We rent out cleaning and disinfection machines to schools, clinics and offices. We need an indoor robot that drives itself along a mapped route and fogs disinfectant into empty rooms. Units travel by van from one customer to the next, and are run by people with ten minutes of training.

1. We need 300 a year.
2. It carries 10 L of water-based disinfectant, mostly dilute hydrogen peroxide. It fogs at least 2.5 L an hour and runs for 3 hours on a charge. The fog leaves upward, 750 mm or more above the floor.
3. It drives at 0.8 m/s, passes 700 mm doors, turns round on the spot, and crosses 10 mm sills and 8 degree ramps with a full tank.
4. It is at most 560 mm wide and long, 1,000 mm high and 50 kg dry. Two people lift it empty, by its body.
5. It finds its way round obstacles and stops before stairs. From full speed it stops within 350 mm, also on a wet floor.
6. After an emergency stop or a power cut it holds still on the ramp. Staff must still be able to push it away by hand, also when it is switched off.
7. It fits our charging docks: two level contact rails, 129 and 169 mm above the floor, with an infrared beacon at 149 mm, giving 5 A. It also takes our cable chargers with a GX16 plug. It is full again in 8 hours.
8. Liquid spilt at filling, or leaking inside, must not reach the electronics. Between hires it drains to under 100 mL.
9. Liquid level and state can be read on the robot in a room lit to 500 lux.
10. Our technicians reach the battery and every fuse with hand tools, without taking off the parts that hold liquid.

# The design

### What a full tank asks of the wheels

I allow 45 kg dry, 10 kg in the tank and 2.5 kg in the fogging basin: 57.5 kg.

- **Ramp:** 57.5 × 9.81 × sin 8° = 78 N, plus 2% rolling drag, gives 90 N. On tyres of 85 mm radius that is 3.8 N·m a wheel.
- **Holding on the ramp:** 78 N, or 3.3 N·m a wheel.
- **Sill:** a 10 mm edge meets the tyre 40 mm ahead of the axle. Each wheel hangs on an arm that pivots 150 mm ahead and presses the tyre down with 151 N, so the edge bears 151 × 150 / 110 = 206 N. Climbing it takes 206 × 0.040 m = 8.2 N·m.
- **Energy:** 145 W for fog and 80 W for everything else is 225 W.

### Where everything stands

| Choice | Taken | Alternative | Why it loses |
|---|---|---|---|
| Making fog | Ultrasonic discs, 135 W | Boiling | 2.5 L/h takes 1.8 kW, eight times the whole budget |
| Tank | Ring above the fogger, fed by gravity | In the base, with a pump | 10 L is 210 × 250 × 190 mm, the bay that battery and electronics need |
| Castors | Two, on the centre line | Four, at the corners | Each sweeps a well of 84 mm radius; side by side in a plate of 243 mm radius they have no clearance to each other or the tyres |
| Drive | Hub motors, no gearing | Geared motors | 3.8 N·m is within reach of a direct motor, so a gear stage only adds wear |
| Laser scanner | In a gap between base and fogger | On top | It would look through its own fog |

The base is round, 500 mm across, so it turns within its own width. Four 40 mm posts carry the fogger. Seen from the scanner, the front posts' outer corners lie 44° off straight back, so about 270° stays free.

### Keeping both tyres on the floor

With castors ahead and behind, a rigid axle would hang free at the foot of a ramp. The trailing castors touch down 132 mm ahead of and 184 mm behind the axle: 132 × 184 / 316 × tan 8° = 11 mm. Each wheel therefore swings 12 mm each way on a 150 mm arm.

Each spring has a rate of 2.87 N/mm and is compressed 30.5 mm, which gives 87 N. The lever of 192/150 makes that 111 N at the wheel. With the hub's weight, each tyre bears 151 N.

The arm pivots 75 mm up and 150 mm ahead of the axle, so thrust adds half its size to the tyre load and forward braking takes half away. Standing nose-down on the ramp then needs a friction of 78 / (302 − 39) = 0.30.

Centre-line castors do little against leaning. The springs alone give 2 × 4.7 N/mm × 176² = 290 N·m/rad, while the full robot overturns with about 170. A spring-steel bar, 20 × 5 mm, ties the arms together. I estimate that it adds 3,000, still to be tested.

### Hub wheels and brakes

The motor is rated at 5 N·m and peaks at 13, which covers ramp and sill. Its stator is keyed to a fixed steel axle, and the rim turns on two 6003 bearings. Flats on the axle take the torque into the arm.

Each hub has a 5 N·m brake that closes without power, against the 3.3 needed. Together the brakes give 2 × 5 / 0.085 = 118 N. With 50 ms to react, the robot stops from 0.8 m/s in 0.20 m dry, and in 0.27 m at a friction of 0.3. Two sensors watch the floor 450 mm before the front castor's tread. A held button releases the brakes straight from the battery.

### Fog up, liquid down

A float valve keeps the basin's liquid about 30 mm over the discs. They throw their fountains into a dome, and a fan blows all its air through that mist. The chimney runs through the middle of the tank to a funnel and a slotted cap at 889 mm.

An overflow pipe opens 26 mm over the working level. It and what is spilt at the filler end in a 356 × 276 mm tray, which drains through the base to the floor. Outside, housing laps over skirt, and skirt over base. The fog board stands under a hood, and its cables hang in drip loops.

### Materials and processes at 300 a year

| Pieces | Material | Process | What it asks of the shape |
|---|---|---|---|
| Base plate, side walls, brackets | Steel S235 | Laser, fold | Bends of one thickness |
| Castor bridges | Steel S355, 4 mm | Laser, fold | Inner radius 8 mm |
| Top plate, deck, tank shelf, basin ring | Aluminium 5052 | Laser, drill | Flat |
| Swing arms; pivot blocks | Aluminium 6061; C45 | Mill | Few set-ups |
| Axles; rims, hub covers | C45; aluminium 6061 | Turn | Seats cut true to each other |
| Base shells, skirt, housing, tank lid | ABS | Thermoform, rout | Draft, round corners; both shells share a tool |
| Basin, dome; tray, funnel, cap | PP; PETG | Thermoform | Draft |
| Tank, tank cover | HDPE | Rotational moulding | Even walls, large radii |
| Bonded blocks, light channels, bezel | ABS | Injection moulding | 0.7° draft |
| Windows | Acrylic | Laser, bend hot | One curve |
| Seals | Foam, EPDM | Die cut | Flat |

The large covers are too few for injection moulds of their size. The small blocks are needed several to a robot, and their moulds are small. Dilute hydrogen peroxide suits the wetted plastics, rubbers and stainless steel; the foam of basin gasket and chimney ring, and other disinfectants, need a soak test.

Bought: motor parts, brakes, castors, battery, driver, computer, scanner, cameras, atomizer, fans, fuse holder, valves and switches.

### Supply and wiring

The battery holds 25.9 V × 28 Ah = 725 Wh. Two relays in series cut drives and fog, each through its own contact of the stop button. Dock and cable charger feed the battery through diodes, so the dock contacts are dead when the robot is off its dock. Motor leads leave through the bored axles. Two conduits of 21 mm bore take the harness up to the fogger, plugs and all. The six fuses sit in a holder of their own, on leads from the power board.

### Building and servicing it

1. Castors, hub drives, battery tray, side walls and electronics go on the base plate.
2. The top plate follows with posts, scanner, cameras and fuse holder, then the front shell and top cover.
3. Deck, skirt and drip tray go on; the harness is plugged in, and battery and rear shell close the base.
4. Basin, lid with atomizer, shelf, housing and tank cover are stacked up.
5. Tank and lid are set in by hand.

For service, four outside screws free the rear shell, with the fuses behind it. Two more free a stop, and the battery slides out backward. Taking off the front shell is a workshop job.

### Check against the brief

1. **300 a year:** about six a week suit the processes chosen; assembly hours and suppliers' capacity have to be worked out.
2. **Liquid, fog, running time:** the tank holds 10.8 L of the 10 asked, met. The atomizer is rated at 3 L/h; to be tested at the cap, since the rests below leave just 2.5 and nothing for mist that settles on the way. If less comes out, it needs a stronger atomizer, whose extra power comes off the 25 W reckoned below for castor brake and valve. 20 Wh are kept for an hour of brake release. With the discs always on, a new battery would give 705 / 225 = 3.1 h, too close to call met on an estimated load. The fog board therefore rests them for 10 s in every minute, which still makes 2.5 L/h if the 3 L/h prove true: 145 × 5/6 + 80 = 201 W, or 3.5 h, met by calculation. Below (3 × 201 + 20) / 725 = 86% of its capacity it falls short, so the pack must be replaced there. The outlet is at 889 mm, above 750, met.
3. **Driving:** 0.8 m/s takes 0.8 / 0.085 = 9.4 rad/s, the 540° a second that the drives are laid out for, met. At 501 mm and round, it passes 700 mm doors and turns on the spot, met. Ramp torque is met, 3.8 of 5 N·m; grip is the limit, see below. For sills the torque is met, 8.2 N·m against the peak of 13; but a tyre climbing from rest needs a friction of 40/75 = 0.53, so grip is to be tested, above all on wet sills.
4. **Size, mass, lifting:** 501 of 560 mm over the dock contacts and 889 of 1,000 mm high, met. 45 kg is an estimate, to be weighed. Six bonded blocks carry a lift by the skirt; the bonds are to be tested.
5. **Stopping:** 0.27 of 0.35 m on a wet level floor, met by calculation. Down a ramp it would take 0.5 m from 0.8 m/s, so the computer holds it to 0.4 m/s there, which gives 0.14 m dry. On a wet ramp, at 0.3, the tyres grip with 79 N against a pull of 78, so it hardly slows: missed, see below. Stairs ahead are seen 450 mm before the castor, against those 0.27 m, met by calculation; for reversing, see below. Finding its way round obstacles is to be tested.
6. **Holding and pushing:** the brakes hold, 5 against 3.3 N·m, met where the ramp grips with 0.30 or more. Release works switched off, met; with a flat battery it needs the charger, so away from a socket it is missed until the brakes get a reserve cell.
7. **Charging:** contacts at 129 and 169 mm, eye at 149 mm and a GX16 socket for 7 A, met. 28 Ah / 5 A = 5.6 h leaves 2.4 of the 8 h for the taper, met if the chargers give 29.4 V behind the diodes, which the buyer has yet to say. Left on, the robot draws 1 A of the 5 and needs 7 h, so it must sleep on the dock.
8. **Spills and draining:** spills have their own way out; to be tested. Nose-down on the ramp, the tray's front lies 236 × sin 8° = 33 mm below its drain, behind a 10 mm rim, so a leak runs over toward the fog board: missed until the tray has a front drain too. About 40 mL stays in the basin, but some 100 mL stays in the tank, behind the 2 mm flange of its outlet. Draining in place is missed; the tank must be lifted out and tipped empty. That leaves the basin's 40 mL and what wets the tank's walls, 0.34 m² at some 50 mL/m² = 17 mL: 57 mL in all, met by calculation.
9. **Display:** I estimate a lit segment at ten times a dark one; to be tested.
10. **Battery and fuses:** six screws free the battery, met. On the power board the fuses would lie 180 mm or more in from the rear opening, with 47 mm of height above it, and a hand needs about 55 mm. They therefore hang in a holder under the top plate, at most 75 mm in, with 246 − 129 = 117 mm of height between them and the castor bridge: met by calculation; reach there is to be tested.

Weak spots, all of them open:

- Nose-down on a ramp slicker than 0.3 the tyres slide. Sliding, the robot could hit someone, so the front castor needs a power-off brake on the same release button; the rear one has no room for it, as the battery slides out 3 mm above its stem. The front castor bears at least (564 − 302) × 184 / 316 = 153 N, so nose-down 78 / (263 + 153) = 0.19 is enough; nose-up the tyres alone need 78 / (302 + 39) = 0.23, and whether slicker ramps may stay off the routes is a question for the buyer. The brake's room, torque, mass and power have to be worked out; with the tank's shut-off valve it may draw (705 − 3 × 201) / 4 = 25 W through three hours of running and one of release, or even a new battery falls short of 3 hours.
- Driving up the ramp takes 70 N when empty, and the front castor is estimated to lift at 78 N, so the computer holds acceleration up slopes to 0.1 m/s², which adds 45 × 0.1 = 4.5 N. That is too close on an estimate: the balance has to be measured, and weight added in the nose if the castor lifts.
- Reversing down a ramp at 0.35 m/s would take about 110 mm to stop, but the rear sensors see only 70 mm ahead of the tread, and 19 mm until the castor has swung round. Routes must avoid reversing near stairs, and the computer caps reversing at 0.1 m/s. On a wet ramp the tyres then grip with 0.3 × 302 / 0.85 = 107 N, which slows it by (107 − 78) / 57.5 = 0.5 m/s²: 0.1 × 0.05 + 0.1² / (2 × 0.5) = 0.015 m.
- The suspension has no damper and the tank no baffle. If a tyre lifts in trials at full speed, both must go in.
- Lashing in the van and a ten-minute lesson have to be worked out, then tried on the road and with new staff.
- Spilt liquid ends on the customer's floor. Someone could slip on it, and a stuck float valve lets out the whole tank, so the spill pipe must end in a catch bottle with a float switch that stops the robot, shuts off the tank by a power-off valve and calls staff; room for both has to be found.

### Wet ramps and spills are still open

Castor brake, catch bottle, shut-off valve, front tray drain and reserve cell are not yet in the model that follows. All of them hold up its release.

design.py (build123d, millimetres) builds the pieces and their assembly, and ends with product, the parts list, where each made piece names the folder of its shop programs. Its other words: bodies: what moves as one, the first standing still; joins: how the copies of a body hold; joints: a tree, each at 0 in the pose drawn; stops: copies that meet at the end of a range; rolls: how it runs on the floor; springs: their two ends; cables: drawn only; order: each copy with the way it comes from, and how far; show: about six seconds of the product at work; along: threaded on before the wire is fixed; carries: the load of its use; yearly: how many are made in a year; spec: the ratings, loads, sizes and flows of such a product; drives: what moves each axis; tools: tool points with their payload. Part 1 of 5:

FILE: design.py
"""Disinfection fogging robot: a round two-wheel base that carries an ultrasonic fogger. It drives toward -y."""
import functools
import math

from build123d import *


# Angles about the robot's upright axis count from the front toward +x.
SIDES = (-1, 1)
BOND = 0.1  # glue line
LEAD_IN = 0.5  # chamfer where something is pressed in
GAP = 0.4  # round a window or strip in its opening
MOULD_T, RIB_T, ROOT_R, DRAFT = 2.5, 1.8, 0.6, 0.7  # of the small mouldings

# Base shells
BASE_R, BASE_TOP_R = 250, 234
BASE_Z0, BASE_KNEE, BASE_Z1 = 50, 258, 283
SHELL_T, SEAM = 3, 0.3
BAND_Z, BAND_DEPTH, BAND_EDGE = 149, 2, 4
BAND_STEPS = ((0, 34), (22.5, 34), (32.5, 45.5), (76, 45.5))  # angle, half height
FLANK_DEPTH, FLANK_DRAFT = 1.6, 1.5
CORNER_ANGLE = 56  # vents and light slots are routed from this side
VENT_FIRST, VENT_PITCH, VENT_COUNT, VENT_W = 54, 2, 10, 4
VENT_ROWS = ((-27.5, 15), (0, 30), (27.5, 15))  # height over the band's middle, length
ROUTED_R = 2
WINDOW_Z, WINDOW_W, WINDOW_H, WINDOW_CLIP = 220.5, 166, 60, (19, 5)
PEEP_Z, PEEP_W, PEEP_H, PEEP_R = 269, 27, 15, 4
PANE, PANE_T, WINDOW_FRAME, WINDOW_FRAME_WAY, WINDOW_FRAME_T = (37, 22, 4), 2, (176, 67, 3), (150, 44, 8), 2
STRIP_Z, STRIP_H, STRIP_T, STRIP_ANGLE, STRIP_SPAN, STRIP_CORNER = 239, 13, 2, 49, 53, 2.5
STRIP_BEVEL_D, STRIP_BEVEL_R, STRIP_BEVEL_SPAN = 20, 255.5, 49  # a round groove that takes 1.5 off the slot's long edges
CHANNEL_H, CHANNEL_DEPTH, CHANNEL_WALL, TAPE_W, TAPE_T = 22, 8, 2, 8, 2
CONTACT_PITCH, CONTACT_W, CONTACT_H, CONTACT_RIM, CONTACT_PROUD = 40, 74, 6, 1.8, 2.5
CONTACT_BACK, CONTACT_SCREW_X, CONTACT_BUSH = 238, 22, (5, 3.2, 2.8)
BLOCK_BACK = CONTACT_BACK - MOULD_T
EYE_D = 10
FOOT_BLOCK_ANGLES, HEAD_BLOCK_ANGLES = (-64, -36, 36, 64), (-72, -25, 25, 72)
BLOCK_W, BLOCK_H, FOOT_SCREW_R, HEAD_SCREW_R = 28, 14, 234, 220
FOOT_BOSS_H, FOOT_INSERT, FOOT_WAY, FOOT_WASHER_T = 11, (5, 6), 7, 1.6  # heat-set insert M4: hole, length; its screw has 1.5 of play in the base plate
HEAD_PLAY, HEAD_SLOT, HEAD_LEAD_IN = 2, (8, 4), 1  # under the top plate, and round a cover screw's end
SHELL_BRACKET_ANGLE, SHELL_BRACKET_W, SHELL_BRACKET_TOE, SHELL_BRACKET_TOP = 50, 24, 208, 188
SHELL_BRACKET_SCREW_RS, REAR_SCREW_ZS = (216, 229), (120, 178)
PANEL_HOLE, SMALL_PANEL_HOLE = 22.3, 16.2  # the standard holes for 22 and 16 mm controls
SWITCH_Y, SWITCH_Z, SWITCH_WAY, SWITCH_HANGER, SWITCH_SCREW = 232, 234, 40, (96, 19, 28), (20, 213)  # the knob lies behind the shell's face
CHARGE_X = -35  # GX16 socket for a cable charger

# Frame
PLATE_R, PLATE_Z, PLATE_T, PLATE_CHAMFER = 243, 54, 6, 0.5
PLATE_TOP = PLATE_Z + PLATE_T
FRAME_T = 3
WALL_X, WALL_FOOT_X, WALL_LIP_X = 108, 80.5, 138
WALL_SCREW_X, WALL_SCREW_YS = 90, (-54, 0, 54)
WALL_NUT_X, WALL_NUT_YS = 124, (-95, -50, 50, 95)
WALL_OUTLINE = ((62, PLATE_TOP - 1), (62, 108, 6), (148, 122, 6), (148, 246, 6), (110, 260, 6), (110, BASE_Z1))
FAN_WAY_Y, FAN_WAY_Z, GROMMET_Y, GROMMET_HOLE, GROMMET_BORE = 112, 162, 112, 30, 24
AXLE_WAY_W, AXLE_WAY_TOP, AXLE_WAY_X = 34, 104.5, 99  # open through the foot's bend, so that the motor cable hangs free when the wheel drops
BOX_Z, BOX_L, BOX_H, BOX_HOLES, BOX_FLANGE, BOX_BODY = 227, 150, 72, (136, 56), 2, 124
DRIVER_DEPTH, COMPUTER_DEPTH = 30, 48
SOCKET, SOCKET_COLUMNS, SOCKET_ROWS, SOCKET_PITCH = (4, 10, 16), (14, 33), 4, 17  # each takes a plug of 18 x 9
TOP_R, TOP_FLAT, TOP_T, COVER_T = 229, 227, 5, 3  # the flat leaves room for the seal behind the small window
COVER_SEAL_T, COVER_SEAL_GRIP, SHELL_SEAL_W = 1, 0.6, 6  # the shells squeeze the foam strip by 2 at its top
COVER_Z = BASE_Z1 - COVER_T
TOP_FACE = COVER_Z - COVER_SEAL_T
TOP_Z = TOP_FACE - TOP_T
HARNESS_WINDOW = (150, 130)
DROP_X, DROP_Y, DROP_HOLES = 97, 203, 30
DRAG_AT, DRAG_CLEAR = (75, 92), 7
CLIP_T, CLIP_REACH, MOTOR_CABLE = 1.2, 11, 6

# Castors
CASTOR_D, CASTOR_W, CASTOR_TREAD, CASTOR_BODY, CASTOR_CLEAR = 100, 65, 18, 18, 11
CASTOR_Y, CASTOR_H, CASTOR_TRAIL, CASTOR_STEM, WELL_R = 158, 125, 26, 12, 84
BRIDGE_T, BRIDGE_BEND_R, BRIDGE_X, BRIDGE_FOOT_X, BRIDGE_L, BRIDGE_SCREW_X, BRIDGE_SCREW_Y = 4, 8, 85, 110, 64, 102, 20

# Hub wheels; z runs outward from the tyre's middle
TRACK, TYRE_D, TYRE_W, TYRE_CROWN = 352, 170, 52, 6
AXLE_Z = TYRE_D / 2
OUTER_CONE, INNER_CONE = ((59, 26), (44, 44)), ((53, -26), (38, -33.5))
RIM_R, RIM_HALF, RIM_BORE_R, RIM_STEP_R = 68, 20, 60, 58
HUB_FLANGE_R, HUB_FLANGE_T, HUB_SPIGOT, HUB_SCREW_R, HUB_SCREWS = 71, 4, 2, 64, 6
STATOR_R, STATOR_HALF, STATOR_WAY_R, STATOR_WAY_D, SLOTS, MAGNET_HALF, AIR_GAP, POLES = 55, 10, 25, 12, 27, 11, 0.6, 30
BEARING_BORE, BEARING_OD, BEARING_W = 17, 35, 10  # bearing 6003
BEARING_ZS, BEARING_SEAT_R, JOURNAL_R = (-29, 30), BEARING_OD / 2 - 0.01, BEARING_BORE / 2 - 0.005  # the outer rings turn: seats N7, journals g6
SEAL_OD, SEAL_W = 28, 4  # shaft seal 17 x 28 x 4
BRAKE_D, BRAKE_H, BRAKE_FLANGE_T, BRAKE_GAP, BRAKE_SCREW_R, BRAKE_THREAD = 68, 14, 4, 0.3, 16, 10
# Both shims are picked for each hub in steps of 0.1, by a depth gauge from the open rim and from the cover's flange:
# one sets the brake's gap within 0.05 over a stack that scatters by 0.9, the other takes up the wheel's end float.
BRAKE_SHIM_D, BRAKE_SHIM_T, BEARING_SHIM_D, BEARING_SHIM_T = 68, 1, 24, 1
BRAKE_Z = STATOR_HALF + BRAKE_SHIM_T
ARMATURE_BORE, ARMATURE_SPRING_T, ARMATURE_SCREW_R, ARMATURE_THREAD = 38, 1, 27, 9
AXLE_END, AXLE_SEAT_D, AXLE_COLLAR_D, AXLE_FLATS, AXLE_BORE, LEAD_HOLE = -65, 20, 22, 14, 8, 7
LINER_T, AXLE_LINER_L = 0.8, 49
KEY_W, KEY_L, KEY_DEPTH = 6, 14, 3.5  # parallel key DIN 6885
ENCODER_R0, ENCODER_R1, ENCODER_T = 22, 28, 1.5

# Suspension
# The arms are long and pivot low, so that thrust loads the tyres by half its size, and braking lifts them by no more.
ARM_X, ARM_W, ARM_L, ARM_NOSE, ARM_RISE = 125, 27.8, 150, 206, 10
ARM_UNDER, ARM_BOSS, ARM_TOP, SWING = 14, 13, 6.5, 4.6  # 12 mm at the wheel; the foot of an 8 degree ramp takes 11
PIVOT_Z, ARM_BELLY, ARM_BACK = AXLE_Z - ARM_RISE, ARM_RISE - ARM_UNDER, ARM_RISE + ARM_TOP
PIVOT_D, PIVOT_L, PIVOT_SOCKET, BUSH_OD, BUSH_L = 12, 30, (12.02, 10), 14, 12  # shoulder screw ISO 7379, 12 x 40
PIVOT_BLOCK, PIVOT_HOLES = (30, 44, 30), (14, 28)
DOWEL_D, DOWEL_L, DOWEL_HOLE, DOWEL_SLIP = 5, 16, 14, 5.02  # ISO 2338 m6
DOWEL_SLOT = (7, 5.05)  # along and across the line of a block's two dowels, so that their distance is free
CLAMP_L, CLAMP_W, CLAMP_T, CLAMP_SCREW_Y, CLAMP_THREAD = 48, 26, 8, 16, 14  # it bears on the axle's flat alone; its screws are tightened to 8 N m
SADDLE_T, SADDLE_L, SADDLE_RAMP, SADDLE_R = 12, 40, 10, 12  # the arm is deeper under the axle's slot, where the clamp's screws bend it
ROLL_BAR, ROLL_BAR_Y, ROLL_BAR_HOLES, ROLL_BAR_THREAD = (278, 20, 5), -77, 14, 13
SPRING_Y, SPRING_OD, SPRING_WIRE, SPRING_COILS, SPRING_FREE = 42, 24, 2.5, 12, 95
GUIDE_D, GUIDE_FLANGE_D, GUIDE_FLANGE_T, GUIDE_H = 18, 26, 2, 10
SEAT_Z, SEAT_L, SEAT_REACH, SEAT_TOP, SEAT_SCREW_Y, SEAT_SCREW_Z = 160, 112, 141, 187, 20, 178
SPRING_Z = AXLE_Z + ARM_TOP + GUIDE_FLANGE_T
SPRING_L = SEAT_Z - GUIDE_FLANGE_T - SPRING_Z
STOP_D, STOP_TIP_D, STOP_H, STOP_POST_THREAD = 16, 13.4, 6, 12
SWING_SIN, SWING_COS = math.sin(math.radians(SWING)), math.cos(math.radians(SWING))
DROOP_STOP_Y = ((PIVOT_Z - PLATE_TOP - STOP_H) * SWING_COS + ARM_BELLY) / SWING_SIN - STOP_TIP_D / 2 - ARM_L
STOP_POST_L = SEAT_Z - PIVOT_Z - (ARM_L - SPRING_Y + STOP_TIP_D / 2) * SWING_SIN - (ARM_BACK + STOP_H) * SWING_COS

# Battery and power board
# The pack lies flat, 3 over the castors' stems and 3 under the switch hanger. With the rear shell and one stop off, it slides out backward.
BATTERY, BATTERY_Z, BATTERY_PLAY, BATTERY_OUTLET, BATTERY_GRIP = (150, 250, 62), 150, 1, (-18, 132, 44), (36, 56, 24)
PAD, PAD_CORNER, PAD_FITTED, PAD_Z = (100, 22, 6), 4, 4, 166
STRAP_T, RACK_L, RACK_LIP_X, RACK_VENT, RACK_END_W, RACK_END_Z, RACK_SCREW = 2, 244, 54, (190, 30, 10), 120, 131, (45, 138)
RACK_END_Y, RACK_LIP_Z, RACK_STOP_H, RACK_STOP_ARCH = BATTERY[1] / 2 + PAD_FITTED, BATTERY_Z + BATTERY[2] + BATTERY_PLAY, 49, (28, 19, 6)
GLIDE, GLIDE_Z = (10, 220, 1.5), 160  # felt, squeezed to the battery's play
LEG_AT, LEG_D, LEG_THREAD, LEG_L = (45, 54), 14, 13, BATTERY_Z - STRAP_T - PLATE_TOP
BOARD_T, STANDOFF_L = 1.6, 12
POWER_BOARD, POWER_HOLES = (160, 100), (130, 84)
POWER_Z = RACK_LIP_Z + STANDOFF_L
FUSE_HOLDER, FUSE_HOLES, FUSE_FLANGE_T, FUSE_AT = (30, 42, 20), 51, 2, (68, 182)  # under the top plate, where a hand reaches it once the rear shell is off

# Lidar gap and cameras
POST, FRONT_POST_X, REAR_POST_X = 40, 126, 104
FRONT_POST_Y, REAR_POST_Y = -15, 130
POST_SLOT = ((4, 20), (4, 16.5), (8, 16.5), (8, 11), (4.5, 7.5))  # half of a slot 8, 40 series
POST_CORE, POST_VOID = 6.8, 14  # core and corner bores of the stock profile; the core is tapped M8
CONDUIT_AT, CONDUIT_D, CONDUIT_T, CONDUIT_Z, CONDUIT_L = (100, 164), 25, 2, 272, 68  # behind the rear posts
LIDAR_FOOT_D, LIDAR_FOOT_H, LIDAR_HEAD_D, LIDAR_TOP = 43, 12, 38, 306
LIDAR_Y, LIDAR_HOLES = -185, 28
CAMERA, CAMERA_BACK, CAMERA_HOLES = (90, 25, 25), -207, 45
HANGER_W, HANGER_NOTCH, HANGER_LIP, HANGER_SCREW = 80, 48, 26, (32, -191)
PEEP_CAMERA, PEEP_CAMERA_Y, PEEP_CAMERA_HOLES = (34, 18, 12), -221, 24
# Two drop sensors look down through the wide window at the floor 580 ahead of the axle and 200 to each side.
LOOK_X, LOOK_Y, LOOK_Z, LOOK_DIP, LOOK_YAW = 59, -209, 228, 30, 21
LOOK_W, LOOK_LEG, LOOK_LIP_Y, LOOK_SCREW_YS = 18, (26, -22), 20, (-2, 12)

# Deck, skirt and housing; profiles are (radius, height, corner radius) from the axis to the rim
DECK_R, DECK_Z, DECK_T = 228, 317, 6
DECK_TOP = DECK_Z + DECK_T
SKIRT_TOP, HOUSING_TOP, TANK_COVER_SEAM, TANK_COVER_TOP, CAP_Z = 372, 532, 777, 784, 860
SKIRT, SKIRT_T = ((0, SKIRT_TOP), (217, SKIRT_TOP, 3), (236, 347, 8), (238.5, 311)), 2.7
# The housing laps over the skirt's upstand, and the skirt over the base's bevel, so what runs down the outside stays outside.
UPSTAND, UPSTAND_ROOT, SKIRT_HOLE_R, DRIP_GAP = ((0, 380), (202.5, 380, 4), (205, BASE_Z1)), 3, 198.5, 1.5
NOTCH_Z, NOTCH_ANGLE, NOTCH_APEX, NOTCH_RUN, NOTCH_R = 357, 43, 12, 24, 6
SKIRT_BLOCK_ANGLES, SKIRT_SCREW_R, SKIRT_HEEL_R = (-165, -90, -30, 30, 90, 165), 215, 183
SKIRT_BLOCK, SKIRT_FOOT_T, SKIRT_RIB_X = (40, 20), 3, 10
SKIRT_BOSS_H, SKIRT_INSERT, SKIRT_WAY, SKIRT_WASHER_T = 12, (6, 8), 8, 2  # heat-set insert M5: hole, length; its screw has 1.5 of play in the deck
HOUSING, HOUSING_T = ((0, HOUSING_TOP), (205.3, HOUSING_TOP, 6), (208.4, NOTCH_Z + DRIP_GAP)), 3.4
STOP_BUTTON_Z, RELEASE_ANGLE, RELEASE_TRAVEL, DRAIN_PORT_Z, DRAIN_HOLE = 470, 30, 2.5, 334, 12.5
PILLAR_X, PILLAR_Y, PILLAR_D, PILLAR_NECK, TOMMY_HOLE, STUD_L, TIE_Z = 156, 64, 16, 11, 5, 25, 352
SHELF, SHELF_T = (336, 250, 55), 4
SHELF_Z = HOUSING_TOP - HOUSING_T - SHELF_T

# Display
DISPLAY_Z, DISPLAY, DISPLAY_RIM = 436, (174, 92, 11), 2.5
GLASS_R, GLASS_T = 208, 1.5
LENS_T, DIFFUSER, DIFFUSER_T = 1, (114, 76, 3), 1
RING_R, RING_W, RING_GAP = 35, 3.5, 3
DIGIT_XS, DIGIT_Z, DIGIT_HALF, STROKE = (-16.5, 4.5), -4, (7, 14), 2.2
LAMP_X, LAMP_Z = 49, 27
DISPLAY_BOARD, DISPLAY_HOLES, DISPLAY_BOARD_Y, BEZEL_FLANGE_T = (136, 84), (126, 72), -185, 2.2
MASK_D, MASK_T, WELL_W, WELL_L, WELL_ARC = 82, 12, 4, 7, 30

# Tank cover and outlet
TANK_COVER = ((0, HOUSING_TOP), (184, HOUSING_TOP, 6), (188.4, TANK_COVER_SEAM))  # one degree of draft and a round foot
TANK_LID, TANK_COVER_T, TANK_LID_T = ((0, TANK_COVER_TOP), (188.2, TANK_COVER_TOP, 6), (188.4, TANK_COVER_SEAM)), 3, 2.8
LOCATOR_ANGLES, LOCATOR_PLAY = (45, 135, 225, 315), 1
COLLAR_R, COLLAR_EDGE, COLLAR_TOP = 73, 791, 796
COLLAR_SPIGOT_R, COLLAR_WAY_R, COLLAR_Z, CHIMNEY_RING_T, CHIMNEY_RING_FITTED = 44, 32, 776, 6, 4
FUNNEL, OUTLET_T = ((0, TANK_COVER_TOP + 3), (47.6, TANK_COVER_TOP + 3, 3), (49, 819, 45), (98.65, CAP_Z - 1, 3), (98.8, CAP_Z + 6)), 2.3
CAP = ((0, 889), (72, 889, 70), (101, 872, 10), (101.3, CAP_Z))
NOZZLES, NOZZLE_R, NOZZLE_W, NOZZLE_ARC = 6, 42, 12, 34

# Fogger
# Whatever is spilt inside the tank cover or overflows the basin falls within the tray, and leaves by the spill pipe under the robot.
TRAY, TRAY_H, TRAY_T, TRAY_SEAL_FITTED = (356, 276, 75), 10, 1.8, 1.6
SPILL_AT, SPILL_D, SPILL_T = (-93, 98), 16, 1.5
OVERFLOW_AT, OVERFLOW_Z, OVERFLOW_TOP, DUCKBILL_Z = (90, 22), 339, 440, 346
BASIN, BASIN_Z, BASIN_TOP, BASIN_T, BASIN_DRAFT = (255, 215, 47.5), 350, 470, 2.5, 3
BASIN_FLANGE, GASKET_W, GASKET_T, GASKET_FITTED, SPACER_D, SEAL_WASHER_T = (290, 250, 65), 15, 3, 2, 8, 0.8
BASIN_RING_T, BASIN_RING_ROOM, BASIN_RING_TOP = 6, 3.5, BASIN_TOP - BASIN_T
LID_T = 10
LID_Z = BASIN_TOP + GASKET_FITTED
LID_TOP = LID_Z + LID_T
CHIMNEY_D, DUCT_D, DUCT_L, PIPE_T = 75, 56, 36, 2
CHIMNEY_TOP = COLLAR_Z - CHIMNEY_RING_FITTED
# The discs throw their fountains through a window in the lid into a dome, whose roof is 103 over the liquid; all the air goes the same way.
DOME_HALF, DOME_TOP, DOME_T, DOME_CORNER, DOME_DRAFT, DOME_GROOVE = ((76, -77, 16), (76, 10, 16), (25, 47, 16)), 520, 2.4, 6, 2, (4, 2)
FOUNTAIN_WAY, FOUNTAIN_WAY_Y = (138, 75, 9), -32.5
CHIMNEY_Z = DOME_TOP - DOME_T
WORK_LEVEL, LOW_LEVEL, HIGH_LEVEL = 414, 404, 430
FOG_FAN_AT, VALVE_AT, LEVEL_AT, GLAND_AT, DRAIN_AT, TANK_SENSOR_AT = (-78, 70), (78, 55), (106, 0), (-110, -35), (0, 70), (0, -100)
HOSE_D, HOSE_BORE, ELBOW_Z = 12, 8, BASIN_Z - 9
ATOMIZER, ATOMIZER_FLANGE, ATOMIZER_HOLES, ATOMIZER_PROBE, DISC_PITCH = (159, 84.5, 27.5), (188, 1), (172.8, 58), 48, 45
ATOMIZER_Y, ATOMIZER_Z = -35, 356
ROD_D, ROD_L = 10, LID_Z - ATOMIZER_Z - ATOMIZER_FLANGE[1]
VALVE_THREAD, VALVE_TOP, VALVE_SEAT, FLOAT_PIN, FLOAT_DROP, FLOAT_DRAUGHT = 20, 18, -46, (11, -50), 15, 7
VALVE_SOCKET_D, VALVE_SOCKET_H, VALVE_SOCKET_THREAD, VALVE_WEB, VALVE_FUNNEL, WEB_HOLE_R, WEB_HOLE = 30, 39, 10.5, (13, 19), 4, 4.8, 3
VALVE_SPIGOT, VALVE_SPIGOT_L, VALVE_PIN_L, POPPET_SEAT, POPPET_LIFT = 14, 25, 16, -6, 4
VALVE_WAY, VALVE_RING_Z, TANK_SENSOR_WAY, TANK_SENSOR_HOLES, TANK_SENSOR_T = 36, 511.5, 20, 32, 5
# The tank sensor slides on two standoffs. It stands 2.5 proud until the tank is seated, and then two springs press it on with 5 N.
SENSOR_LIFT, SENSOR_STANDOFF_L, SENSOR_SPRING_OD, SENSOR_SPRING_WIRE, SENSOR_SPRING_COILS, SENSOR_SPRING_FREE = 2.5, 20, 6.5, 0.5, 8, 17
SENSOR_Z, SENSOR_SPRING_Z = SHELF_Z - SENSOR_LIFT, SHELF_Z + SHELF_T - SENSOR_STANDOFF_L
SENSOR_SPRING_L = SENSOR_Z - TANK_SENSOR_T - SENSOR_SPRING_Z
TANK_R, TANK_H, TANK_BORE_R, TANK_T, TANK_DRAFT, FILLER_D = 150, 190, 40, 4, 1.2, 62
PEG_D, PEG_L, PEG_WAY, PEG_R, PEG_ANGLES = 20, 34, 23, 108, (-90, 30, 155)  # unevenly spaced, so that the tank seats one way only
HANDLE, HANDLE_BAR, HANDLE_Y = (120, 46), 15, 108
FAN_S, FAN_T, FAN_HOLES, FAN_BORE, FAN_HUB = 60, 25, 50, 57, 31
FOG_BOARD, FOG_HOLES, FOG_BOARD_Z = (110, 60), (100, 50), 359
HOOD_W, HOOD_Y, HOOD_TOP, HOOD_FOOT_Y, HOOD_EAVE_Y, HOOD_SCREW = 120, -141, 394.5, -165, -176, (40, -156)
CONVERTER, CONVERTER_Y, CONVERTER_HOLES = (50, 72, 22), -105, 84

# Sockets on the boards, in each board's own x and y
POWER_PLUGS = {"battery": (-13, 41), "switch": (43, 41), "drives": (-70, -12), "fogger": (-68, 26), "stop": (60, 22), "dock": (-32, 19),
               "computer": (72, 31), "control": (73, 8), "left light": (-50, -42), "right light": (-37, -42), "fan": (-20, -42),
               "brakes": (14, -43), "release": (6, 33.5), "charger": (-55, 23), "main fuse": (73, -12), "fuses": (73, -30)}
FOG_PLUGS = {"supply": (-46, 9), "converter": (-46, -9), "data": (48, 0), "fan": (-26, 23), "basin level": (-8, 23), "tank level": (7.25, 23), "display": (24, 23)}
DISPLAY_PLUG = (0, -34)

# Screws: pitch, clearance hole; head diameter and height by type
PITCH = {3: 0.5, 4: 0.7, 5: 0.8, 6: 1, 8: 1.25, 10: 1.5, 12: 1.75, 20: 1.5}
CLEAR = {3: 3.4, 4: 4.5, 5: 5.5, 6: 6.6, 8: 9}
CAP_HEAD = {4: (7, 4), 5: (8.5, 5), 6: (10, 6), 8: (13, 8)}
BUTTON_HEAD = {3: (5.7, 1.65), 4: (7.6, 2.2), 5: (9.5, 2.75), 6: (10.5, 3.3)}
TAPPING_HEAD = {2.9: (5.5, 2.4)}
SUNK_HEAD = 2.24
CLINCH = {3: (4.2, 6.3, 1.5), 4: (5.4, 7.9, 2), 5: (6.4, 8.7, 2)}  # hole, body diameter, body height
HUB_THREAD, PILLAR_THREAD, POST_THREAD, ROD_THREAD, CONTACT_THREAD, GUIDE_THREAD = 9.5, 16, 17, 14, 7, 12  # tapped depths

UP, DOWN, FRONT, BACK = (0, 0, 1), (0, 0, -1), (0, -1, 0), (0, 1, 0)
ON, UNDER = (Align.CENTER, Align.CENTER, Align.MIN), (Align.CENTER, Align.CENTER, Align.MAX)


def grid(across, along, x=0, y=0):
    return [(x + i * across / 2, y + j * along / 2) for i in SIDES for j in SIDES]


def polar(radius, angle):
    return radius * math.sin(math.radians(angle)), -radius * math.cos(math.radians(angle))


def at(point, way=UP):
    return Plane(point, z_dir=way).location


def level(points, z, way=UP):
    return [at((x, y, z), way) for x, y in points]


# Hole patterns that several pieces share
FOOT_SCREWS = [polar(FOOT_SCREW_R, a) for a in FOOT_BLOCK_ANGLES]
COVER_SCREWS = [polar(HEAD_SCREW_R, a + half) for half in (0, 180) for a in HEAD_BLOCK_ANGLES]
SHELL_BRACKET_ANGLES = [s * (180 - SHELL_BRACKET_ANGLE) for s in SIDES]
SHELL_BRACKET_SCREWS = [polar(r, a) for a in SHELL_BRACKET_ANGLES for r in SHELL_BRACKET_SCREW_RS]
WALL_SCREWS = [(s * WALL_SCREW_X, y) for s in SIDES for y in WALL_SCREW_YS]
TOP_SCREWS = [(s * WALL_NUT_X, y) for s in SIDES for y in WALL_NUT_YS]
BRIDGE_SCREWS = [p for s in SIDES for p in grid(2 * BRIDGE_SCREW_X, 2 * BRIDGE_SCREW_Y, y=s * CASTOR_Y)]
PIVOT_BLOCK_X = ARM_X + PIVOT_L / 2 + PIVOT_BLOCK[0] / 2
PIVOT_SCREWS, PIVOT_DOWELS = [grid(2 * PIVOT_BLOCK_X + s * PIVOT_HOLES[0], PIVOT_HOLES[1], y=-ARM_L) for s in SIDES]
FRONT_DOWELS, REAR_DOWELS = PIVOT_DOWELS[::2], PIVOT_DOWELS[1::2]
PIVOT_TAP = at((PIVOT_BLOCK[0] / 2, 0, PIVOT_Z - PLATE_TOP), (1, 0, 0))
PIVOT_PINS, PIVOT_FEET = level(grid(*PIVOT_HOLES)[:2], 0, DOWN), level(grid(*PIVOT_HOLES)[2:], 0, DOWN)
ROLL_BAR_SCREWS = [(s * ARM_X + k * ROLL_BAR_HOLES / 2, ROLL_BAR_Y) for s in SIDES for k in SIDES]
LEGS = grid(2 * LEG_AT[0], 2 * LEG_AT[1])
RACK_SCREWS = [at((s * RACK_SCREW[0], RACK_END_Y, RACK_SCREW[1]), BACK) for s in SIDES]
DROPS = [(s * DROP_X, k * DROP_Y) for k in SIDES for s in SIDES]
DROP_SCREWS = [(x + s * DROP_HOLES / 2, y) for x, y in DROPS for s in SIDES]
LOOKS = [Pos(s * LOOK_X, LOOK_Y) * Rot(0, 0, s * LOOK_YAW) for s in SIDES]
LOOK_SEAT = Pos(0, 0, LOOK_Z) * Rot(LOOK_DIP - 90, 0, 0) * Pos(0, 0, STRAP_T / 2) * Rot(0, 0, 90)
LOOK_TAPS = [LOOK_SEAT * Pos(s * DROP_HOLES / 2, 0) for s in SIDES]
LOOK_SCREWS = [tuple((place * Pos(0, y)).position)[:2] for place in LOOKS for y in LOOK_SCREW_YS]
SWITCH_SCREWS = [(s * SWITCH_SCREW[0], SWITCH_SCREW[1]) for s in SIDES]
FUSE_SCREWS = [(FUSE_AT[0], FUSE_AT[1] + s * FUSE_HOLES / 2) for s in SIDES]
POSTS = [(s * x, y) for x, y in ((FRONT_POST_X, FRONT_POST_Y), (REAR_POST_X, REAR_POST_Y)) for s in SIDES]
CONDUITS = [(s * CONDUIT_AT[0], CONDUIT_AT[1]) for s in SIDES]
LIDAR_SCREWS = [(s * LIDAR_HOLES / 2, LIDAR_Y) for s in SIDES]
HANGER_SCREWS = [(s * HANGER_SCREW[0], HANGER_SCREW[1]) for s in SIDES]
PEEP_SCREWS = [(s * PEEP_CAMERA_HOLES / 2, PEEP_CAMERA_Y) for s in SIDES]
PILLARS = grid(2 * PILLAR_X, 2 * PILLAR_Y)
SKIRT_SCREWS = [polar(SKIRT_SCREW_R, a) for a in SKIRT_BLOCK_ANGLES]
CONVERTER_SCREWS = [(s * CONVERTER_HOLES / 2, CONVERTER_Y) for s in SIDES]
HOOD_SCREWS = [(s * HOOD_SCREW[0], HOOD_SCREW[1]) for s in SIDES]
FOG_STANDOFFS = [at((x, HOOD_Y, z), FRONT) for x, z in grid(*FOG_HOLES, y=FOG_BOARD_Z)]
PEGS = [polar(PEG_R, a) for a in PEG_ANGLES]
WEB_HOLES = [polar(WEB_HOLE_R, a) for a in range(0, 360, 90)]
BASIN_SCREWS = grid(BASIN_FLANGE[0] - GASKET_W, 80) + grid(110, BASIN_FLANGE[1] - GASKET_W)
RODS = grid(*ATOMIZER_HOLES, y=ATOMIZER_Y)
FOG_FAN_SCREWS = grid(FAN_HOLES, FAN_HOLES, *FOG_FAN_AT)
TANK_SENSOR_SCREWS = [(TANK_SENSOR_AT[0] + s * TANK_SENSOR_HOLES / 2, TANK_SENSOR_AT[1]) for s in SIDES]
HUB_HOLES = [polar(HUB_SCREW_R, 360 * k / HUB_SCREWS) for k in range(HUB_SCREWS)]
BRAKE_SCREWS, ARMATURE_SCREWS = [[polar(r, a) for a in range(30, 360, 120)] for r in (BRAKE_SCREW_R, ARMATURE_SCREW_R)]
WALL_NUT_HOLES = grid(*BOX_HOLES, y=BOX_Z) + [p for s in SIDES for p in grid(FAN_HOLES, FAN_HOLES, s * FAN_WAY_Y, FAN_WAY_Z)]
CONTACT_ZS = [BAND_Z + s * CONTACT_PITCH / 2 for s in SIDES]
CONTACT_TAPS = [at((s * CONTACT_SCREW_X, -CONTACT_BACK, 0), BACK) for s in SIDES]
PLATE_TAPS = {5: WALL_SCREWS + BRIDGE_SCREWS + SHELL_BRACKET_SCREWS + [DRAG_AT], 3: DROP_SCREWS}
TOP_SINKS = {5: TOP_SCREWS, 4: HANGER_SCREWS + SWITCH_SCREWS + LOOK_SCREWS, 3: PEEP_SCREWS}

# Middle lines of the folded pieces; the inner bend radius is one thickness, but for the castor bridge's harder steel
WALL_FOLD = ((WALL_FOOT_X, PLATE_TOP + FRAME_T / 2), (WALL_X - FRAME_T / 2, PLATE_TOP + FRAME_T / 2), (WALL_X - FRAME_T / 2, TOP_Z - FRAME_T / 2), (WALL_LIP_X, TOP_Z - FRAME_T / 2))
SEAT_FOLD = ((WALL_X + FRAME_T / 2, SEAT_TOP), (WALL_X + FRAME_T / 2, SEAT_Z + FRAME_T / 2), (SEAT_REACH, SEAT_Z + FRAME_T / 2))
HANGER_FOLD = ((CAMERA_BACK + STRAP_T / 2, WINDOW_Z - CAMERA[2] / 2), (CAMERA_BACK + STRAP_T / 2, TOP_Z - STRAP_T / 2), (CAMERA_BACK + HANGER_LIP, TOP_Z - STRAP_T / 2))
SWITCH_FOLD = ((SWITCH_Y - FRAME_T / 2, SWITCH_Z - SWITCH_HANGER[1]), (SWITCH_Y - FRAME_T / 2, TOP_Z - FRAME_T / 2), (SWITCH_Y - SWITCH_HANGER[2], TOP_Z - FRAME_T / 2))
BRIDGE_HALF = ((BRIDGE_X + BRIDGE_T / 2, CASTOR_H + BRIDGE_T / 2), (BRIDGE_X + BRIDGE_T / 2, PLATE_TOP + BRIDGE_T / 2), (BRIDGE_FOOT_X, PLATE_TOP + BRIDGE_T / 2))
BRIDGE_FOLD = [(-x, z) for x, z in BRIDGE_HALF[::-1]] + list(BRIDGE_HALF)
RACK_X, RACK_Y, RACK_Z = BATTERY[0] / 2 + BATTERY_PLAY + STRAP_T / 2, RACK_END_Y - STRAP_T / 2, BATTERY_Z - STRAP_T / 2
RACK_HALF = ((RACK_X, RACK_Z), (RACK_X, RACK_LIP_Z + STRAP_T / 2), (RACK_LIP_X, RACK_LIP_Z + STRAP_T / 2))
RACK_FOLD = [(-x, z) for x, z in RACK_HALF[::-1]] + list(RACK_HALF)
RACK_END_FOLD = ((-RACK_Y, RACK_END_Z), (-RACK_Y, RACK_Z), (RACK_Y, RACK_Z), (RACK_Y, RACK_END_Z))
SHELL_BRACKET_R = math.sqrt((BASE_R - BAND_DEPTH - SHELL_T) ** 2 - SHELL_BRACKET_W ** 2 / 4)
SHELL_BRACKET_FOLD = ((-SHELL_BRACKET_TOE, PLATE_TOP + FRAME_T / 2), (FRAME_T / 2 - SHELL_BRACKET_R, PLATE_TOP + FRAME_T / 2), (FRAME_T / 2 - SHELL_BRACKET_R, SHELL_BRACKET_TOP))
LOOK_KNEE, LOOK_TOE = [(y, LOOK_Z + z) for y, z in (polar(along, 180 + LOOK_DIP) for along in LOOK_LEG)]
LOOK_FOLD = (LOOK_TOE, LOOK_KNEE, (LOOK_KNEE[0], TOP_Z - STRAP_T / 2), (LOOK_LIP_Y, TOP_Z - STRAP_T / 2))
HOOD_FOLD = ((HOOD_FOOT_Y, DECK_TOP + STRAP_T / 2), (HOOD_Y - STRAP_T / 2, DECK_TOP + STRAP_T / 2), (HOOD_Y - STRAP_T / 2, HOOD_TOP - STRAP_T / 2), (HOOD_EAVE_Y, HOOD_TOP - STRAP_T / 2))

# Turned profiles, (radius, z) from end to end
SPIGOT_Z, FLANGE_Z, FIT = RIM_HALF - HUB_SPIGOT, RIM_HALF + HUB_FLANGE_T, 0.02
OUTER_COVER_RIM = ((RIM_BORE_R - 0.5, SPIGOT_Z), (RIM_BORE_R - FIT, SPIGOT_Z + 0.5), (RIM_BORE_R - FIT, RIM_HALF), (HUB_FLANGE_R, RIM_HALF), (HUB_FLANGE_R, FLANGE_Z))
OUTER_COVER_CONE = (OUTER_CONE[1], OUTER_CONE[0], (OUTER_CONE[0][0], FLANGE_Z), (HUB_FLANGE_R, FLANGE_Z))
OUTER_COVER_BORE = ((56, SPIGOT_Z), (56, 21), (BRAKE_D / 2 + 2, BEARING_ZS[1]), (BEARING_SEAT_R + 0.5, BEARING_ZS[1]), (BEARING_SEAT_R, BEARING_ZS[1] + 0.5),
                    (BEARING_SEAT_R, BEARING_ZS[1] + BEARING_W), (14, BEARING_ZS[1] + BEARING_W), (14, BEARING_ZS[1] + BEARING_W + 1.5))
INNER_FACE = BEARING_ZS[0] + BEARING_W
INNER_COVER_RIM = ((RIM_STEP_R - 0.5, -SPIGOT_Z), (RIM_STEP_R - FIT, -SPIGOT_Z - 0.5), (RIM_STEP_R - FIT, -RIM_HALF), (HUB_FLANGE_R, -RIM_HALF), (HUB_FLANGE_R, -FLANGE_Z))
INNER_COVER_CONE = (INNER_CONE[1], INNER_CONE[0], (INNER_CONE[0][0], -FLANGE_Z), (HUB_FLANGE_R, -FLANGE_Z))
INNER_COVER_BORE = ((54, -SPIGOT_Z), (54, INNER_FACE), (BEARING_SEAT_R + 0.5, INNER_FACE), (BEARING_SEAT_R, INNER_FACE - 0.5),
                    (BEARING_SEAT_R, BEARING_ZS[0]), (SEAL_OD / 2, BEARING_ZS[0]), (SEAL_OD / 2, INNER_CONE[1][1]))
RIM_OUTSIDE = ((RIM_R - 0.5, RIM_HALF), (RIM_R, RIM_HALF - 0.5), (RIM_R, -RIM_HALF))
RIM_INSIDE = ((RIM_BORE_R + 0.5, RIM_HALF), (RIM_BORE_R, RIM_HALF - 0.5), (RIM_BORE_R, -MAGNET_HALF), (RIM_STEP_R, -MAGNET_HALF), (RIM_STEP_R, 0.5 - RIM_HALF), (RIM_STEP_R + 0.5, -RIM_HALF))
AXLE_TIP, AXLE_SHOULDER, STATOR_SEAT_R = BEARING_ZS[1] + BEARING_W, BEARING_ZS[1] - BEARING_SHIM_T, AXLE_SEAT_D / 2 - 0.015
AXLE_OUTER = ((JOURNAL_R - 0.5, AXLE_TIP), (JOURNAL_R, AXLE_TIP - 0.5), (JOURNAL_R, AXLE_SHOULDER), (STATOR_SEAT_R - 0.3, AXLE_SHOULDER),
              (STATOR_SEAT_R, AXLE_SHOULDER - 0.8), (STATOR_SEAT_R, -STATOR_HALF), (AXLE_COLLAR_D / 2, -STATOR_HALF), (AXLE_COLLAR_D / 2, INNER_FACE))
AXLE_INNER = ((JOURNAL_R - 0.5, AXLE_END), (JOURNAL_R, AXLE_END + 1), (JOURNAL_R, INNER_FACE), (AXLE_COLLAR_D / 2, INNER_FACE))
FLATS_END = ARM_X + ARM_W / 2 - TRACK / 2
LEAD_Z = (INNER_FACE - STATOR_HALF) / 2
GUIDE_OUTSIDE = ((GUIDE_D / 2 - 1, GUIDE_H), (GUIDE_D / 2, GUIDE_H - 2), (GUIDE_D / 2, GUIDE_FLANGE_T), (GUIDE_FLANGE_D / 2, GUIDE_FLANGE_T), (GUIDE_FLANGE_D / 2, 0))
PILLAR_NECK_L = TRAY_T + TRAY_SEAL_FITTED
LOWER_PILLAR_L, UPPER_PILLAR_L = BASIN_RING_TOP - BASIN_RING_T + PILLAR_NECK_L - DECK_TOP, SHELF_Z - BASIN_RING_TOP
PEG_OUTSIDE = ((PEG_D / 2 - 3, PEG_L), (PEG_D / 2, PEG_L - 6), (PEG_D / 2, 0))
VALVE_SOCKET_BORE = ((VALVE_SPIGOT / 2 + VALVE_FUNNEL, VALVE_SOCKET_H), (VALVE_SPIGOT / 2, VALVE_SOCKET_H - VALVE_FUNNEL), (VALVE_SPIGOT / 2, VALVE_WEB[1]))


# ---- Shapes that several pieces use

def outline(corners, plane=Plane.XZ):
    """A closed sketch through corners (u, v), or (u, v, radius) where it is rounded."""
    with BuildSketch(plane) as sketch:
        Polygon(*[c[:2] for c in corners], align=None)
        for u, v, *radius in corners:
            if radius:
                fillet(sketch.vertices().sort_by_distance((u, v, 0))[0], radius[0])
    return sketch.sketch


def turned(corners):
    with BuildPart() as part:
        revolve(outline(corners), Axis.Z)
    return part.part


def inset(profile, wall, past=0):
    """The profile one wall further in, and carried on past its rim."""
    way = 1 if profile[0][1] > profile[-1][1] else -1
    points = [Vector(*c[:2]) for c in profile]
    runs = [(b - a).normalized() for a, b in zip(points, points[1:])]
    normals = [Vector(r.Y, -r.X) * way for r in runs]
    rows = [(0, profile[0][1] - way * wall)]
    for corner, point, a, b in zip(profile[1:], points[1:], normals, normals[1:]):
        p = point + (a + b) * (wall / (1 + a.dot(b)))
        radii = [radius + way * math.copysign(wall, a.cross(b).Z) for radius in corner[2:]]
        rows.append((p.X, p.Y, *[radius for radius in radii if radius > 0]))
    end, z = points[-1] + normals[-1] * wall, profile[-1][1] - way * past
    return rows + [(end.X + runs[-1].X / runs[-1].Y * (z - end.Y), z)]


def room(profile, wall=0, past=0):
    """All that lies one wall inside a turned profile."""
    rows = inset(profile, wall, past)
    return turned(rows + [(0, rows[-1][1])])


def dish(profile, wall):
    return turned(list(profile) + inset(profile, wall)[::-1])


def rim_radius(profile, z, wall=0):
    (r0, z0, *_), (r1, z1) = inset(profile, wall)[-2:]
    return r0 + (r1 - r0) * (z - z0) / (z1 - z0)


def rim_lean(profile):
    (r0, z0, *_), (r1, z1) = profile[-2:]
    return math.degrees(math.atan((r1 - r0) / (z0 - z1)))


def arc_bar(section, span):
    """A section (radius, z) swept through span degrees, centred on the front."""
    with BuildPart() as bar:
        revolve(outline(section, Plane.XZ.rotated((0, 0, -90 - span / 2))), Axis.Z, span)
    return bar.part


def arc_panel(radius, t, span, z, h, corner=0):
    with BuildPart() as panel:
        add(arc_bar([(radius - t, z - h / 2), (radius, z - h / 2), (radius, z + h / 2), (radius - t, z + h / 2)], span))
        if corner:
            fillet(panel.edges().sort_by(SortBy.LENGTH)[:4], corner)
    return panel.part


def span_of(width, radius):
    return 2 * math.degrees(math.asin(width / 2 / radius))


def folded(middle, t, length, plane=Plane.XZ, radius=None):
    """Sheet of thickness t along a middle line; the bends' inner radius is one thickness, if none is given."""
    radius = radius or t
    points = [Vector(*p) for p in middle]
    runs = [(b - a).normalized() for a, b in zip(points, points[1:])]
    faces = []
    for side in SIDES:
        normals = [Vector(-r.Y, r.X) * (side * t / 2) for r in runs]
        bends = [(*tuple(p + (m + n) / (1 + a.dot(b)))[:2], radius if side * a.cross(b).Z > 0 else radius + t) for p, m, n, a, b in zip(points[1:], normals, normals[1:], runs, runs[1:])]
        faces.append([tuple(points[0] + normals[0])[:2], *bends, tuple(points[-1] + normals[-1])[:2]])
    with BuildPart() as sheet:
        extrude(outline(faces[0] + faces[1][::-1], plane), length / 2, both=True)
    return sheet.part


def bore(places, d, depth):
    """Cuts a hole down from each place, in the piece that is being built."""
    with Locations(*places):
        Cylinder(d / 2, depth, align=UNDER, mode=Mode.SUBTRACT)


def cored(places, d, depth):
    """A moulded hole, d across at each place and widening with its depth."""
    with Locations(*places):
        Cone(d / 2 + depth * math.tan(math.radians(DRAFT)), d / 2, depth, align=UNDER, mode=Mode.SUBTRACT)


def insert_seat(place, d, length, screw):
    """A drafted seat for a heat-set insert, over a cored hole for its screw."""
    with Locations(place):
        Cone(d / 2 - length * math.tan(math.radians(DRAFT)), d / 2, length, align=UNDER, mode=Mode.SUBTRACT)
    cored([place * Pos(0, 0, -length)], CLEAR[screw], length)


def tap(places, d, depth):
    """A blind thread with three pitches of core hole under it."""
    bore(places, d, depth)
    bore(places, d - PITCH[d], depth + 3 * PITCH[d])


def sink(places, d, depth):
    with Locations(*places):
        CounterSinkHole(CLEAR[d] / 2, SUNK_HEAD * d / 2, depth, 90)


def inside_corners(part):
    """The hollow edges of a moulding, which are rounded."""
    normals = {}
    for face in part.faces():
        for edge in face.edges():
            normals.setdefault(edge, []).append(face.normal_at(edge @ 0.5))
    return [edge for edge, (a, *b) in normals.items() if b and a.get_angle(b[0]) > 30 and part.is_inside(edge @ 0.5 + (a - b[0]) * 0.05)]


def tube(outer, inner, z0, z1):
    return turned([(inner / 2, z0), (outer / 2, z0), (outer / 2, z1), (inner / 2, z1)])


# ---- Base shells and what they carry

DRUM = ((0, BASE_Z1 + 25), (2 * BASE_TOP_R - BASE_R, 2 * BASE_Z1 - BASE_KNEE), (BASE_R, BASE_KNEE, 10), (BASE_R, BASE_Z0))

WINDOW_HALF = [(WINDOW_W / 2 - WINDOW_CLIP[0], -WINDOW_H / 2), (WINDOW_W / 2, WINDOW_CLIP[1] - WINDOW_H / 2), (WINDOW_W / 2, WINDOW_H / 2 - WINDOW_CLIP[1]), (WINDOW_W / 2 - WINDOW_CLIP[0], WINDOW_H / 2)]
VENT_US = [(BASE_R - BAND_DEPTH) * math.sin(math.radians(VENT_FIRST + k * VENT_PITCH - CORNER_ANGLE)) for k in range(VENT_COUNT)]
STRIP_R = BASE_R - SHELL_T + STRIP_T
STRIP_US = [STRIP_R * math.sin(math.radians(STRIP_ANGLE + s * STRIP_SPAN / 2 - CORNER_ANGLE)) + s * GAP for s in SIDES]


def band(wall):
    """The sunk band of one shell, with its sloping edges, as a body to cut with."""
    radius, grow, slope = BASE_R - wall, wall * math.tan(math.atan2(BAND_DEPTH, BAND_EDGE) / 2), BAND_EDGE / BAND_DEPTH
    deep, high = 1.5 * BAND_DEPTH, BAND_DEPTH

    def section(angle, half, lift=0):
        half, r = half + grow, radius + lift
        edge = [(r - deep, half - deep * slope), (r + high, half + high * slope)]
        return outline([(u, BAND_Z + z) for u, z in edge] + [(u, BAND_Z - z) for u, z in edge[::-1]], Plane.XZ.rotated((0, 0, angle - 90)))

    (a0, narrow), (a1, _), (a2, wide), (a3, _) = BAND_STEPS
    a3 += math.degrees((grow - slope) / radius)
    with BuildPart() as cutter:
        revolve(section(a0, narrow), Axis.Z, a1 - a0)
        loft([section(a1, narrow), section(a2, wide)], ruled=True)
        revolve(section(a2, wide), Axis.Z, a3 - a2)
        loft([section(a3, wide), section(a3 + math.degrees(3.5 * slope / radius), wide + 3.5 * slope, 3.5)], ruled=True)
        Cylinder(radius - BAND_DEPTH, BASE_Z1, align=ON, mode=Mode.SUBTRACT)
        x, half = radius - FLANK_DEPTH, wide + grow - FLANK_DEPTH * slope
        flank = [(x, BAND_Z - half), (x + 5, BAND_Z - half - 5 * slope), (x + 5, BAND_Z + half + 5 * slope), (x, BAND_Z + half)]
        extrude(outline(flank, Plane.XZ.rotated((0, 0, -FLANK_DRAFT))), 38, both=True)
        mirror(about=Plane.YZ)
    return cutter.part


@functools.cache
def drum(wall=0, past=0):
    with BuildPart() as body:
        add(room(DRUM, wall, past))
        add(band(wall), mode=Mode.SUBTRACT)
    return body.part


def strip_slot(side, plane):
    with BuildSketch(plane) as slot, Locations((side * sum(STRIP_US) / 2, STRIP_Z)):
        RectangleRounded(STRIP_US[1] - STRIP_US[0], STRIP_H + 2 * GAP, ROUTED_R + 0.5)
    return slot.sketch


def corner_cuts(side, lights):
    """Vent field, and the slot for a light strip, as seen square to one corner."""
    with BuildSketch(Plane.XZ.rotated((0, 0, side * CORNER_ANGLE))) as cuts:
        for dz, length in VENT_ROWS:
            with Locations(*[(side * u, BAND_Z + dz) for u in VENT_US]):
                SlotOverall(length, VENT_W, rotation=90)
        if lights:
            add(strip_slot(side, Plane.XY))
    return cuts.sketch


def window_outline():
    half = [(x, WINDOW_Z + z, 3) for x, z in WINDOW_HALF]
    return outline(half + [(-x, z, r) for x, z, r in half[::-1]])


def front_cuts():
    with BuildSketch(Plane.XZ) as cuts:
        with Locations((0, PEEP_Z)):
            RectangleRounded(PEEP_W, PEEP_H, PEEP_R)
        with Locations(*[(0, z) for z in CONTACT_ZS]):
            RectangleRounded(CONTACT_W + 2 * CONTACT_RIM + GAP, CONTACT_H + 2 * CONTACT_RIM + GAP, ROUTED_R + 0.5)
        with Locations((0, BAND_Z)):
            Circle(EYE_D / 2)
    return cuts.sketch


def half_shell(lights):
    with BuildPart() as shell:
        add(drum())
        add(drum(SHELL_T, 1), mode=Mode.SUBTRACT)
        split(bisect_by=Plane.XZ.offset(SEAM))
        split(bisect_by=Plane.XY.offset(BASE_Z1), keep=Keep.BOTTOM)
        for side in SIDES:
            extrude(corner_cuts(side, lights), BASE_R + 5, dir=(*polar(1, side * CORNER_ANGLE), 0), mode=Mode.SUBTRACT)
    return shell.part


def strip_bevel(side):
    """The bevels above and below a light strip, as a body to cut with; they run out at its ends."""
    start = side * STRIP_ANGLE - STRIP_BEVEL_SPAN / 2
    with BuildPart() as cutter:
        with BuildSketch(Plane.XZ.rotated((0, 0, start - 90))), Locations((STRIP_BEVEL_R, STRIP_Z)):
            Circle(STRIP_BEVEL_D / 2)
        revolve(axis=Axis.Z, revolution_arc=STRIP_BEVEL_SPAN)
        with Locations(*[(*polar(STRIP_BEVEL_R, a), STRIP_Z) for a in (start, start + STRIP_BEVEL_SPAN)]):
            Sphere(STRIP_BEVEL_D / 2 - 0.03)
    return cutter.part


def make_front_shell():
    with BuildPart() as shell:
        add(half_shell(lights=True))
        extrude(window_outline(), BASE_R + 5, dir=FRONT, mode=Mode.SUBTRACT)
        extrude(front_cuts(), BASE_R + 5, dir=FRONT, mode=Mode.SUBTRACT)
        add([strip_bevel(s) for s in SIDES], mode=Mode.SUBTRACT)
    return shell.part


def shell_screws(radius, *angles):
    return [Rot(0, 0, a) * at((0, -radius, z), FRONT) for a in angles for z in REAR_SCREW_ZS]


REAR_SHELL_HOLES = shell_screws(BASE_R - BAND_DEPTH, -SHELL_BRACKET_ANGLE, SHELL_BRACKET_ANGLE)


def rear_way():
    """One slot, with room for fingers round the switch's knob and the charging plug's screwed ring"""
    with BuildSketch(Plane.XZ) as way, Locations((-CHARGE_X / 2, SWITCH_Z)):
        SlotCenterToCenter(-CHARGE_X, SWITCH_WAY)
    return way.sketch


def make_rear_shell():
    """From the same tool as the front shell, with a way to the main switch and the charging socket. Four screws from outside free it; fuses and battery lie behind it"""
    with BuildPart() as shell:
        add(half_shell(lights=False))
        extrude(rear_way(), BASE_R + 5, dir=FRONT, mode=Mode.SUBTRACT)
        bore([place * Pos(0, 0, 1) for place in REAR_SHELL_HOLES], CLEAR[4], SHELL_T + 2)
    return shell.part


def make_shell_bracket():
    """Stands on the base plate and takes two screws of the rear shell"""
    with BuildPart() as bracket:
        add(folded(SHELL_BRACKET_FOLD, FRAME_T, SHELL_BRACKET_W, Plane.YZ))
        bore(level([(0, -r) for r in SHELL_BRACKET_SCREW_RS], PLATE_TOP + FRAME_T), CLEAR[5], FRAME_T)
        bore(shell_screws(SHELL_BRACKET_R, 0), CLINCH[4][0], FRAME_T)
    return bracket.part


WINDOW_SPAN = span_of(WINDOW_W - 4 * GAP, BASE_R)


def make_window():
    half = [(WINDOW_W / 2 - WINDOW_CLIP[0], -WINDOW_H / 2 + GAP), (WINDOW_W / 2 + WINDOW_CLIP[0], 2 * WINDOW_CLIP[1] - WINDOW_H / 2 + GAP)]
    half = [(x, WINDOW_Z + z) for x, z in half + [(x, -z) for x, z in half[::-1]]]
    with BuildPart() as window:
        add(arc_panel(BASE_R, SHELL_T, WINDOW_SPAN, WINDOW_Z, WINDOW_H))
        extrude(outline(half + [(-x, z) for x, z in half[::-1]]), BASE_R + 5, dir=FRONT, mode=Mode.INTERSECT)
    return window.part


LINING_R = BASE_R - SHELL_T - BOND
BEVEL = math.atan2(BASE_R - BASE_TOP_R, BASE_Z1 - BASE_KNEE)
PANE_R = (BASE_R - (PEEP_Z - BASE_KNEE) * math.tan(BEVEL) - SHELL_T / math.cos(BEVEL)) / math.cos(BEVEL) - BOND


def curved(size, radius, t, z):
    """A rounded panel (width, height, corner) on the front of a cylinder."""
    return arc_panel(radius, t, span_of(size[0], radius), z, *size[1:])


def make_window_frame():
    """Bonded behind the opening; the window is bonded on it"""
    with BuildPart() as frame:
        add(curved(WINDOW_FRAME, LINING_R, WINDOW_FRAME_T, WINDOW_Z))
        add(curved(WINDOW_FRAME_WAY, LINING_R + 0.1, WINDOW_FRAME_T + 0.2, WINDOW_Z), mode=Mode.SUBTRACT)
    return frame.part


def make_small_window():
    """Bent to lie behind the shell's bevel."""
    return curved(PANE, PANE_R, PANE_T, 0)


def make_light_strip():
    return arc_panel(STRIP_R, STRIP_T, STRIP_SPAN, STRIP_Z, STRIP_H, STRIP_CORNER)


TAPE_R = LINING_R - CHANNEL_DEPTH + CHANNEL_WALL


def channel_groove():
    half = [(TAPE_R, TAPE_W / 2 + 0.8), (LINING_R + 1, TAPE_W / 2 + 1.1)]
    return arc_bar([(r, STRIP_Z + z) for r, z in half] + [(r, STRIP_Z - z) for r, z in half[::-1]], STRIP_SPAN + 0.4)


def make_light_channel():
    """Carries the lamp tape and the strip behind the slot"""
    side = TAPE_W / 2 + 0.8 + CHANNEL_WALL
    half = [(TAPE_R - CHANNEL_WALL, side, 1.5), (LINING_R - CHANNEL_WALL, side + 0.25), (LINING_R - CHANNEL_WALL, CHANNEL_H / 2), (LINING_R, CHANNEL_H / 2)]
    with BuildPart() as channel:
        add(arc_bar([(r, STRIP_Z + z, *corner) for r, z, *corner in half] + [(r, STRIP_Z - z, *corner) for r, z, *corner in half[::-1]], STRIP_SPAN + 1.6))
        add(channel_groove(), mode=Mode.SUBTRACT)
        fillet(inside_corners(channel.part), ROOT_R)
        bore([at((0, -LINING_R, STRIP_Z), FRONT)], 5, CHANNEL_DEPTH + 1)
    return channel.part


def make_lamp_tape():
    return arc_panel(TAPE_R + TAPE_T, TAPE_T, STRIP_SPAN - 3, STRIP_Z, TAPE_W)


CONTACT_PLATE_R = LINING_R - BAND_DEPTH


def contact_outline(y, grow, corner):
    with BuildSketch(Plane.XZ.offset(y)) as shape, Locations(*[(0, z) for z in CONTACT_ZS]):
        RectangleRounded(CONTACT_W + 2 * grow, CONTACT_H + 2 * grow, corner)
    return shape.sketch


def contact_pockets():
    with BuildPart() as pockets:
        extrude(contact_outline(CONTACT_BACK, GAP / 2, 0.3), BASE_R - CONTACT_BACK, taper=-DRAFT)
    return pockets.part
